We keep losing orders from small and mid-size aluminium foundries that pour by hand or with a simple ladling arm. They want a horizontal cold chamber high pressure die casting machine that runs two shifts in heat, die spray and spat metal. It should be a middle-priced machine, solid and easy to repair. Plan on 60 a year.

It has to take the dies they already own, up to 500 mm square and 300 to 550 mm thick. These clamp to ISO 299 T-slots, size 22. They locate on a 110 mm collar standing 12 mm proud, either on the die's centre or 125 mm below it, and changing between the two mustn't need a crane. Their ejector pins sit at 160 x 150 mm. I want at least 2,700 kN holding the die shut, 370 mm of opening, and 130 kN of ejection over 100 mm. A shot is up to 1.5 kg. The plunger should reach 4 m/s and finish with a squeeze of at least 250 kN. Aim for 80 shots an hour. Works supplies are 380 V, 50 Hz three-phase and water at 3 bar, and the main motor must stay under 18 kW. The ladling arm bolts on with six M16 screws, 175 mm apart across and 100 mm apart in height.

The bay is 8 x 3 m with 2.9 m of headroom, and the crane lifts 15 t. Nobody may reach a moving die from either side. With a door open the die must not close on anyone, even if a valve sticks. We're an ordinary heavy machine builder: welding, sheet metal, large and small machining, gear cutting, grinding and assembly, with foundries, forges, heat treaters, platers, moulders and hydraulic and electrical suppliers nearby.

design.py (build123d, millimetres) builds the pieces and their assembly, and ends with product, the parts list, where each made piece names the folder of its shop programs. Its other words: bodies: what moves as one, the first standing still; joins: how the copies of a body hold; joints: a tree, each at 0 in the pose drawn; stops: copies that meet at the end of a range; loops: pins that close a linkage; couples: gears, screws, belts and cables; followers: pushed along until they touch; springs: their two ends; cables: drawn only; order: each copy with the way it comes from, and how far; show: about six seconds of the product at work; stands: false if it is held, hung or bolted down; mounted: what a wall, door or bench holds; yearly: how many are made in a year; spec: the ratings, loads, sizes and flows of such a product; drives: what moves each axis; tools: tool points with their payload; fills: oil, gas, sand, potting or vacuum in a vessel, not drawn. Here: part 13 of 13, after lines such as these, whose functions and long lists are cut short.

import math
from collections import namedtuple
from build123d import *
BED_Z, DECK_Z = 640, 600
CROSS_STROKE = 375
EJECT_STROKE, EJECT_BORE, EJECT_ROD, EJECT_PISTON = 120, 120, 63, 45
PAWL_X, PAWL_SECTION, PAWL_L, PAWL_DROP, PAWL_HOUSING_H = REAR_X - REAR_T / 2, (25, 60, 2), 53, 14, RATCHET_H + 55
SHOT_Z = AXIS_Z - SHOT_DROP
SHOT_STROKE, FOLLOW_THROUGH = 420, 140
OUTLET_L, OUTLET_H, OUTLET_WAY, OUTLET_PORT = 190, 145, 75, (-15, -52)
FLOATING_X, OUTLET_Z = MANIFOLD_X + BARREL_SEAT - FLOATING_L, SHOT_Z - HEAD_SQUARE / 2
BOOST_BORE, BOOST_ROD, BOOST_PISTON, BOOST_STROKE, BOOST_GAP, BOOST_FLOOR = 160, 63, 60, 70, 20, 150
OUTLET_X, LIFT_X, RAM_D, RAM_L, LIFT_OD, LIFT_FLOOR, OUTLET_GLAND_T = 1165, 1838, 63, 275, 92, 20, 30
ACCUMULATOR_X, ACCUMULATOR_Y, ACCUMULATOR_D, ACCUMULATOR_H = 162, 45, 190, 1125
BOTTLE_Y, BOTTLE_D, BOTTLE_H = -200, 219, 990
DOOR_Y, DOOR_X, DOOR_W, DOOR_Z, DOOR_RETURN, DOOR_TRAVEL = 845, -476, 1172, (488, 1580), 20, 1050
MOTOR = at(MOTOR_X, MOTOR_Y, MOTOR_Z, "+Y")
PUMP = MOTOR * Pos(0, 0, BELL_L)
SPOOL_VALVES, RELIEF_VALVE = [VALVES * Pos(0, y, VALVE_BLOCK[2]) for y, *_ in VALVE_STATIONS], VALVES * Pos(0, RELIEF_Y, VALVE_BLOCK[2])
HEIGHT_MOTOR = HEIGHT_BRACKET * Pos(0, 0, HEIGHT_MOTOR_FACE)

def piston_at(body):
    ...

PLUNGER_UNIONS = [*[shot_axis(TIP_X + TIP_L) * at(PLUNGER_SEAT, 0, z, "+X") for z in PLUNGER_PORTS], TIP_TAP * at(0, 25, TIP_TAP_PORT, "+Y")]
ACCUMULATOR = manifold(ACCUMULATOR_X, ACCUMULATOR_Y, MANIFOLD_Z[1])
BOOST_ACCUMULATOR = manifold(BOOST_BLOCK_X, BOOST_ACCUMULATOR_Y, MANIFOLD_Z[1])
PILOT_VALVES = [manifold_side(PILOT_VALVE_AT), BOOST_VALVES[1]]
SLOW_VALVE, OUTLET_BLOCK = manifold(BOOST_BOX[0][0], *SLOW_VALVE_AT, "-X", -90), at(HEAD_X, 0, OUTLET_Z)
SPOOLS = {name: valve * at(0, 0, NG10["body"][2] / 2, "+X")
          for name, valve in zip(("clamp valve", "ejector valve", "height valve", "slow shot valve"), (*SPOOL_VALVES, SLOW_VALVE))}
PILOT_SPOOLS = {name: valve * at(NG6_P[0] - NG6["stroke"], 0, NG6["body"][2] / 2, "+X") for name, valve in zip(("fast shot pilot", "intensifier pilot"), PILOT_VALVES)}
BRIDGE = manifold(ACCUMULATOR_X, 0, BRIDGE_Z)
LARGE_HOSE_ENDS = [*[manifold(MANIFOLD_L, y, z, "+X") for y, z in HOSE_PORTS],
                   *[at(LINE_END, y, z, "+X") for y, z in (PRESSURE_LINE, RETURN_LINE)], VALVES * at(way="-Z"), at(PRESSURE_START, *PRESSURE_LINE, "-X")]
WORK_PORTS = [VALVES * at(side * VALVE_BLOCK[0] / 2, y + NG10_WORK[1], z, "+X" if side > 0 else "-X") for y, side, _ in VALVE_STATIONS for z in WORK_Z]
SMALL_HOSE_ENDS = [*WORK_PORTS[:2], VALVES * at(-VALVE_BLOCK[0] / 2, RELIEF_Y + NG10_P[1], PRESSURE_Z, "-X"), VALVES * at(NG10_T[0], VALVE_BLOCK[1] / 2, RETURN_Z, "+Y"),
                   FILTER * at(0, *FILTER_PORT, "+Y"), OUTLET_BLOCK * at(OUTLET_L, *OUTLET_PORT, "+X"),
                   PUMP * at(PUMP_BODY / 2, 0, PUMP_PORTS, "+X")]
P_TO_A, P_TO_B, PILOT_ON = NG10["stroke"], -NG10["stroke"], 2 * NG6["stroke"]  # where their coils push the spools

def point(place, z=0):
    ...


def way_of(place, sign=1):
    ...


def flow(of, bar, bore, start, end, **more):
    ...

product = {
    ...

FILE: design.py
    "show": [
        {"move": {"height valve": P_TO_A, "check valve": 6}, "seconds": 0.15},
        {"move": {"die height": -100, "pump": 720, "shot accumulator": 300, "intensifier accumulator": 160}, "seconds": 0.6},
        {"move": {"check valve": 0, "height valve": 0, "clamp valve": P_TO_B}, "seconds": 0.15},
        {"move": {"clamp": CROSS_STROKE, "pump": 1800, "slow shot valve": P_TO_B}, "seconds": 0.9},
        {"move": {"shot": 100, "outlet valve": 8, "shot accumulator": 255, "fast shot pilot": PILOT_ON}, "seconds": 0.5},
        {"move": {"shot": 280, "fast shot valve": 8, "shot accumulator": 170, "intensifier pilot": PILOT_ON}, "seconds": 0.2},
        {"move": {"shot": 330, "intensifier": BOOST_STROKE, "intensifier valve": 6, "intensifier accumulator": 35}, "seconds": 0.3},
        {"move": {"fast shot valve": 0, "intensifier valve": 0, **dict.fromkeys(PILOT_SPOOLS, 0), "clamp valve": P_TO_A}, "seconds": 0.2},
        {"move": {"clamp": 0, "shot": SHOT_STROKE, "pump": 3240, "ejector valve": P_TO_B}, "seconds": 1},
        {"move": {"ejector": EJECT_STROKE, "intensifier": 0, "outlet valve": 0, **dict.fromkeys(SPOOLS, 0)}, "seconds": 0.4},
        {"move": {"near door": DOOR_TRAVEL, "safety pawl": PAWL_DROP}, "seconds": 0.7},
        {"move": {"near door": 0, "safety pawl": 0}, "seconds": 0.7},
        {"move": {"ejector valve": P_TO_A, "slow shot valve": P_TO_A, "height valve": P_TO_B}, "seconds": 0.15},
        {"move": {"ejector": 0, "shot": 0, "die height": 0}, "seconds": 0.6},
        {"move": {"shot accumulator": 0, "intensifier accumulator": 0, **dict.fromkeys(SPOOLS, 0)}, "seconds": 0.2},
    ],
    "spec": {
        "grams": 12500000,
        "size": [6460, 1900, 2440],  # with the cabinet, without the hoses
        "volts": 380, "watts": 15000,
        "mates": [["Fixed platen-1", "T-slot 22"], ["Moving platen-1", "T-slot 22"],
                  *[[copy, name, point(place), way_of(place)] for copy, name, place in (
                      ("Valve block-1", "NG10 subplate", SPOOL_VALVES[0]), ("Intensifier manifold-1", "NG10 subplate", SLOW_VALVE),
                      ("Shot manifold-1", "NG6 subplate", PILOT_VALVES[0]), ("Intensifier manifold-1", "NG6 subplate", PILOT_VALVES[1]),
                      ("Height motor bracket-1", "SAE A mount", HEIGHT_MOTOR), ("Bell housing-1", "SAE B mount", PUMP))],
                  ["Bell housing-1", "IEC 160 B5 bell", point(MOTOR), way_of(MOTOR, -1)]],
        # The locking force builds up over the platen's last 1.6; with a friction of 0.1 at the pins the crosshead then needs 147 kN at most.
        "work": [{"drive": "clamp", "by": "fluid", "out": "platen", "travel": 420, "newtons": 3000000, "rated": 158000},
                 {"drive": "shot", "by": "fluid", "out": "shot", "travel": SHOT_STROKE, "newtons": 280000, "rated": 281000},
                 {"drive": "ejector", "by": "fluid", "out": "ejector", "travel": EJECT_STROKE, "newtons": 150000, "rated": 158000}],
        "flows": [
            flow("mineral oil", 140, 8, point(SMALL_HOSE_ENDS[2], 10), point(LARGE_HOSE_ENDS[4], 10)),  # pump to pressure line
            *[flow("mineral oil", 140, 2, point(SMALL_HOSE_ENDS[2], 10), point(port, 10), open={valve: spool}, shut={valve: 0})
              for valve, spool, port in zip(SPOOLS, (P_TO_B, P_TO_A, P_TO_A), WORK_PORTS[::2])],  # pump to clamp, ejector and height motor
            flow("mineral oil", 140, 2, point(ACCUMULATOR, 30), [FLOATING_X + 14, 0, SHOT_Z], open={"slow shot valve": P_TO_B}, shut={"slow shot valve": 0}),
            flow("mineral oil", 140, 6, point(LARGE_HOSE_ENDS[0], 10), point(ACCUMULATOR, 30), open={"check valve": 6}, shut={"check valve": 0}),  # charging
            flow("mineral oil", 140, 25, point(ACCUMULATOR, 30), [FLOATING_X + 14, 0, SHOT_Z], open={"speed handwheel": 6000, "fast shot valve": 10},
                 shut={"speed handwheel": 6000, "fast shot valve": 0}),
            flow("mineral oil", 140, 12, point(BOOST_ACCUMULATOR, 30), point(piston_at("intensifier"), BOOST_PISTON + 2), open={"intensifier knob": 2880, "intensifier valve": 6},
                 shut={"intensifier knob": 2880, "intensifier valve": 0}),
            flow("mineral oil", 140, 20, point(OUTLET_BLOCK * Pos(OUTLET_WAY, 0), 30), [OUTLET_X, 0, DECK_Z], open={"outlet valve": 8}, shut={"outlet valve": 0}),  # rod side to tank
            flow("nitrogen", 140, 12, point(BRIDGE * Pos(0, BOTTLE_Y), -30), point(BRIDGE * Pos(0, ACCUMULATOR_Y), -30)),
            flow("water", 3, 2, point(PLUNGER_UNIONS[1], 15), point(PLUNGER_UNIONS[0], 15))],  # through the tip
        "loads": [{"in": "Closing barrel-1", "bar": 140}, {"in": "Ejector barrel-1", "bar": 140}, {"in": "Shot barrel-1", "bar": 330},
                  {"in": "Shot accumulator-1", "bar": 170}, {"in": "Intensifier accumulator-1", "bar": 170}],
    },
}
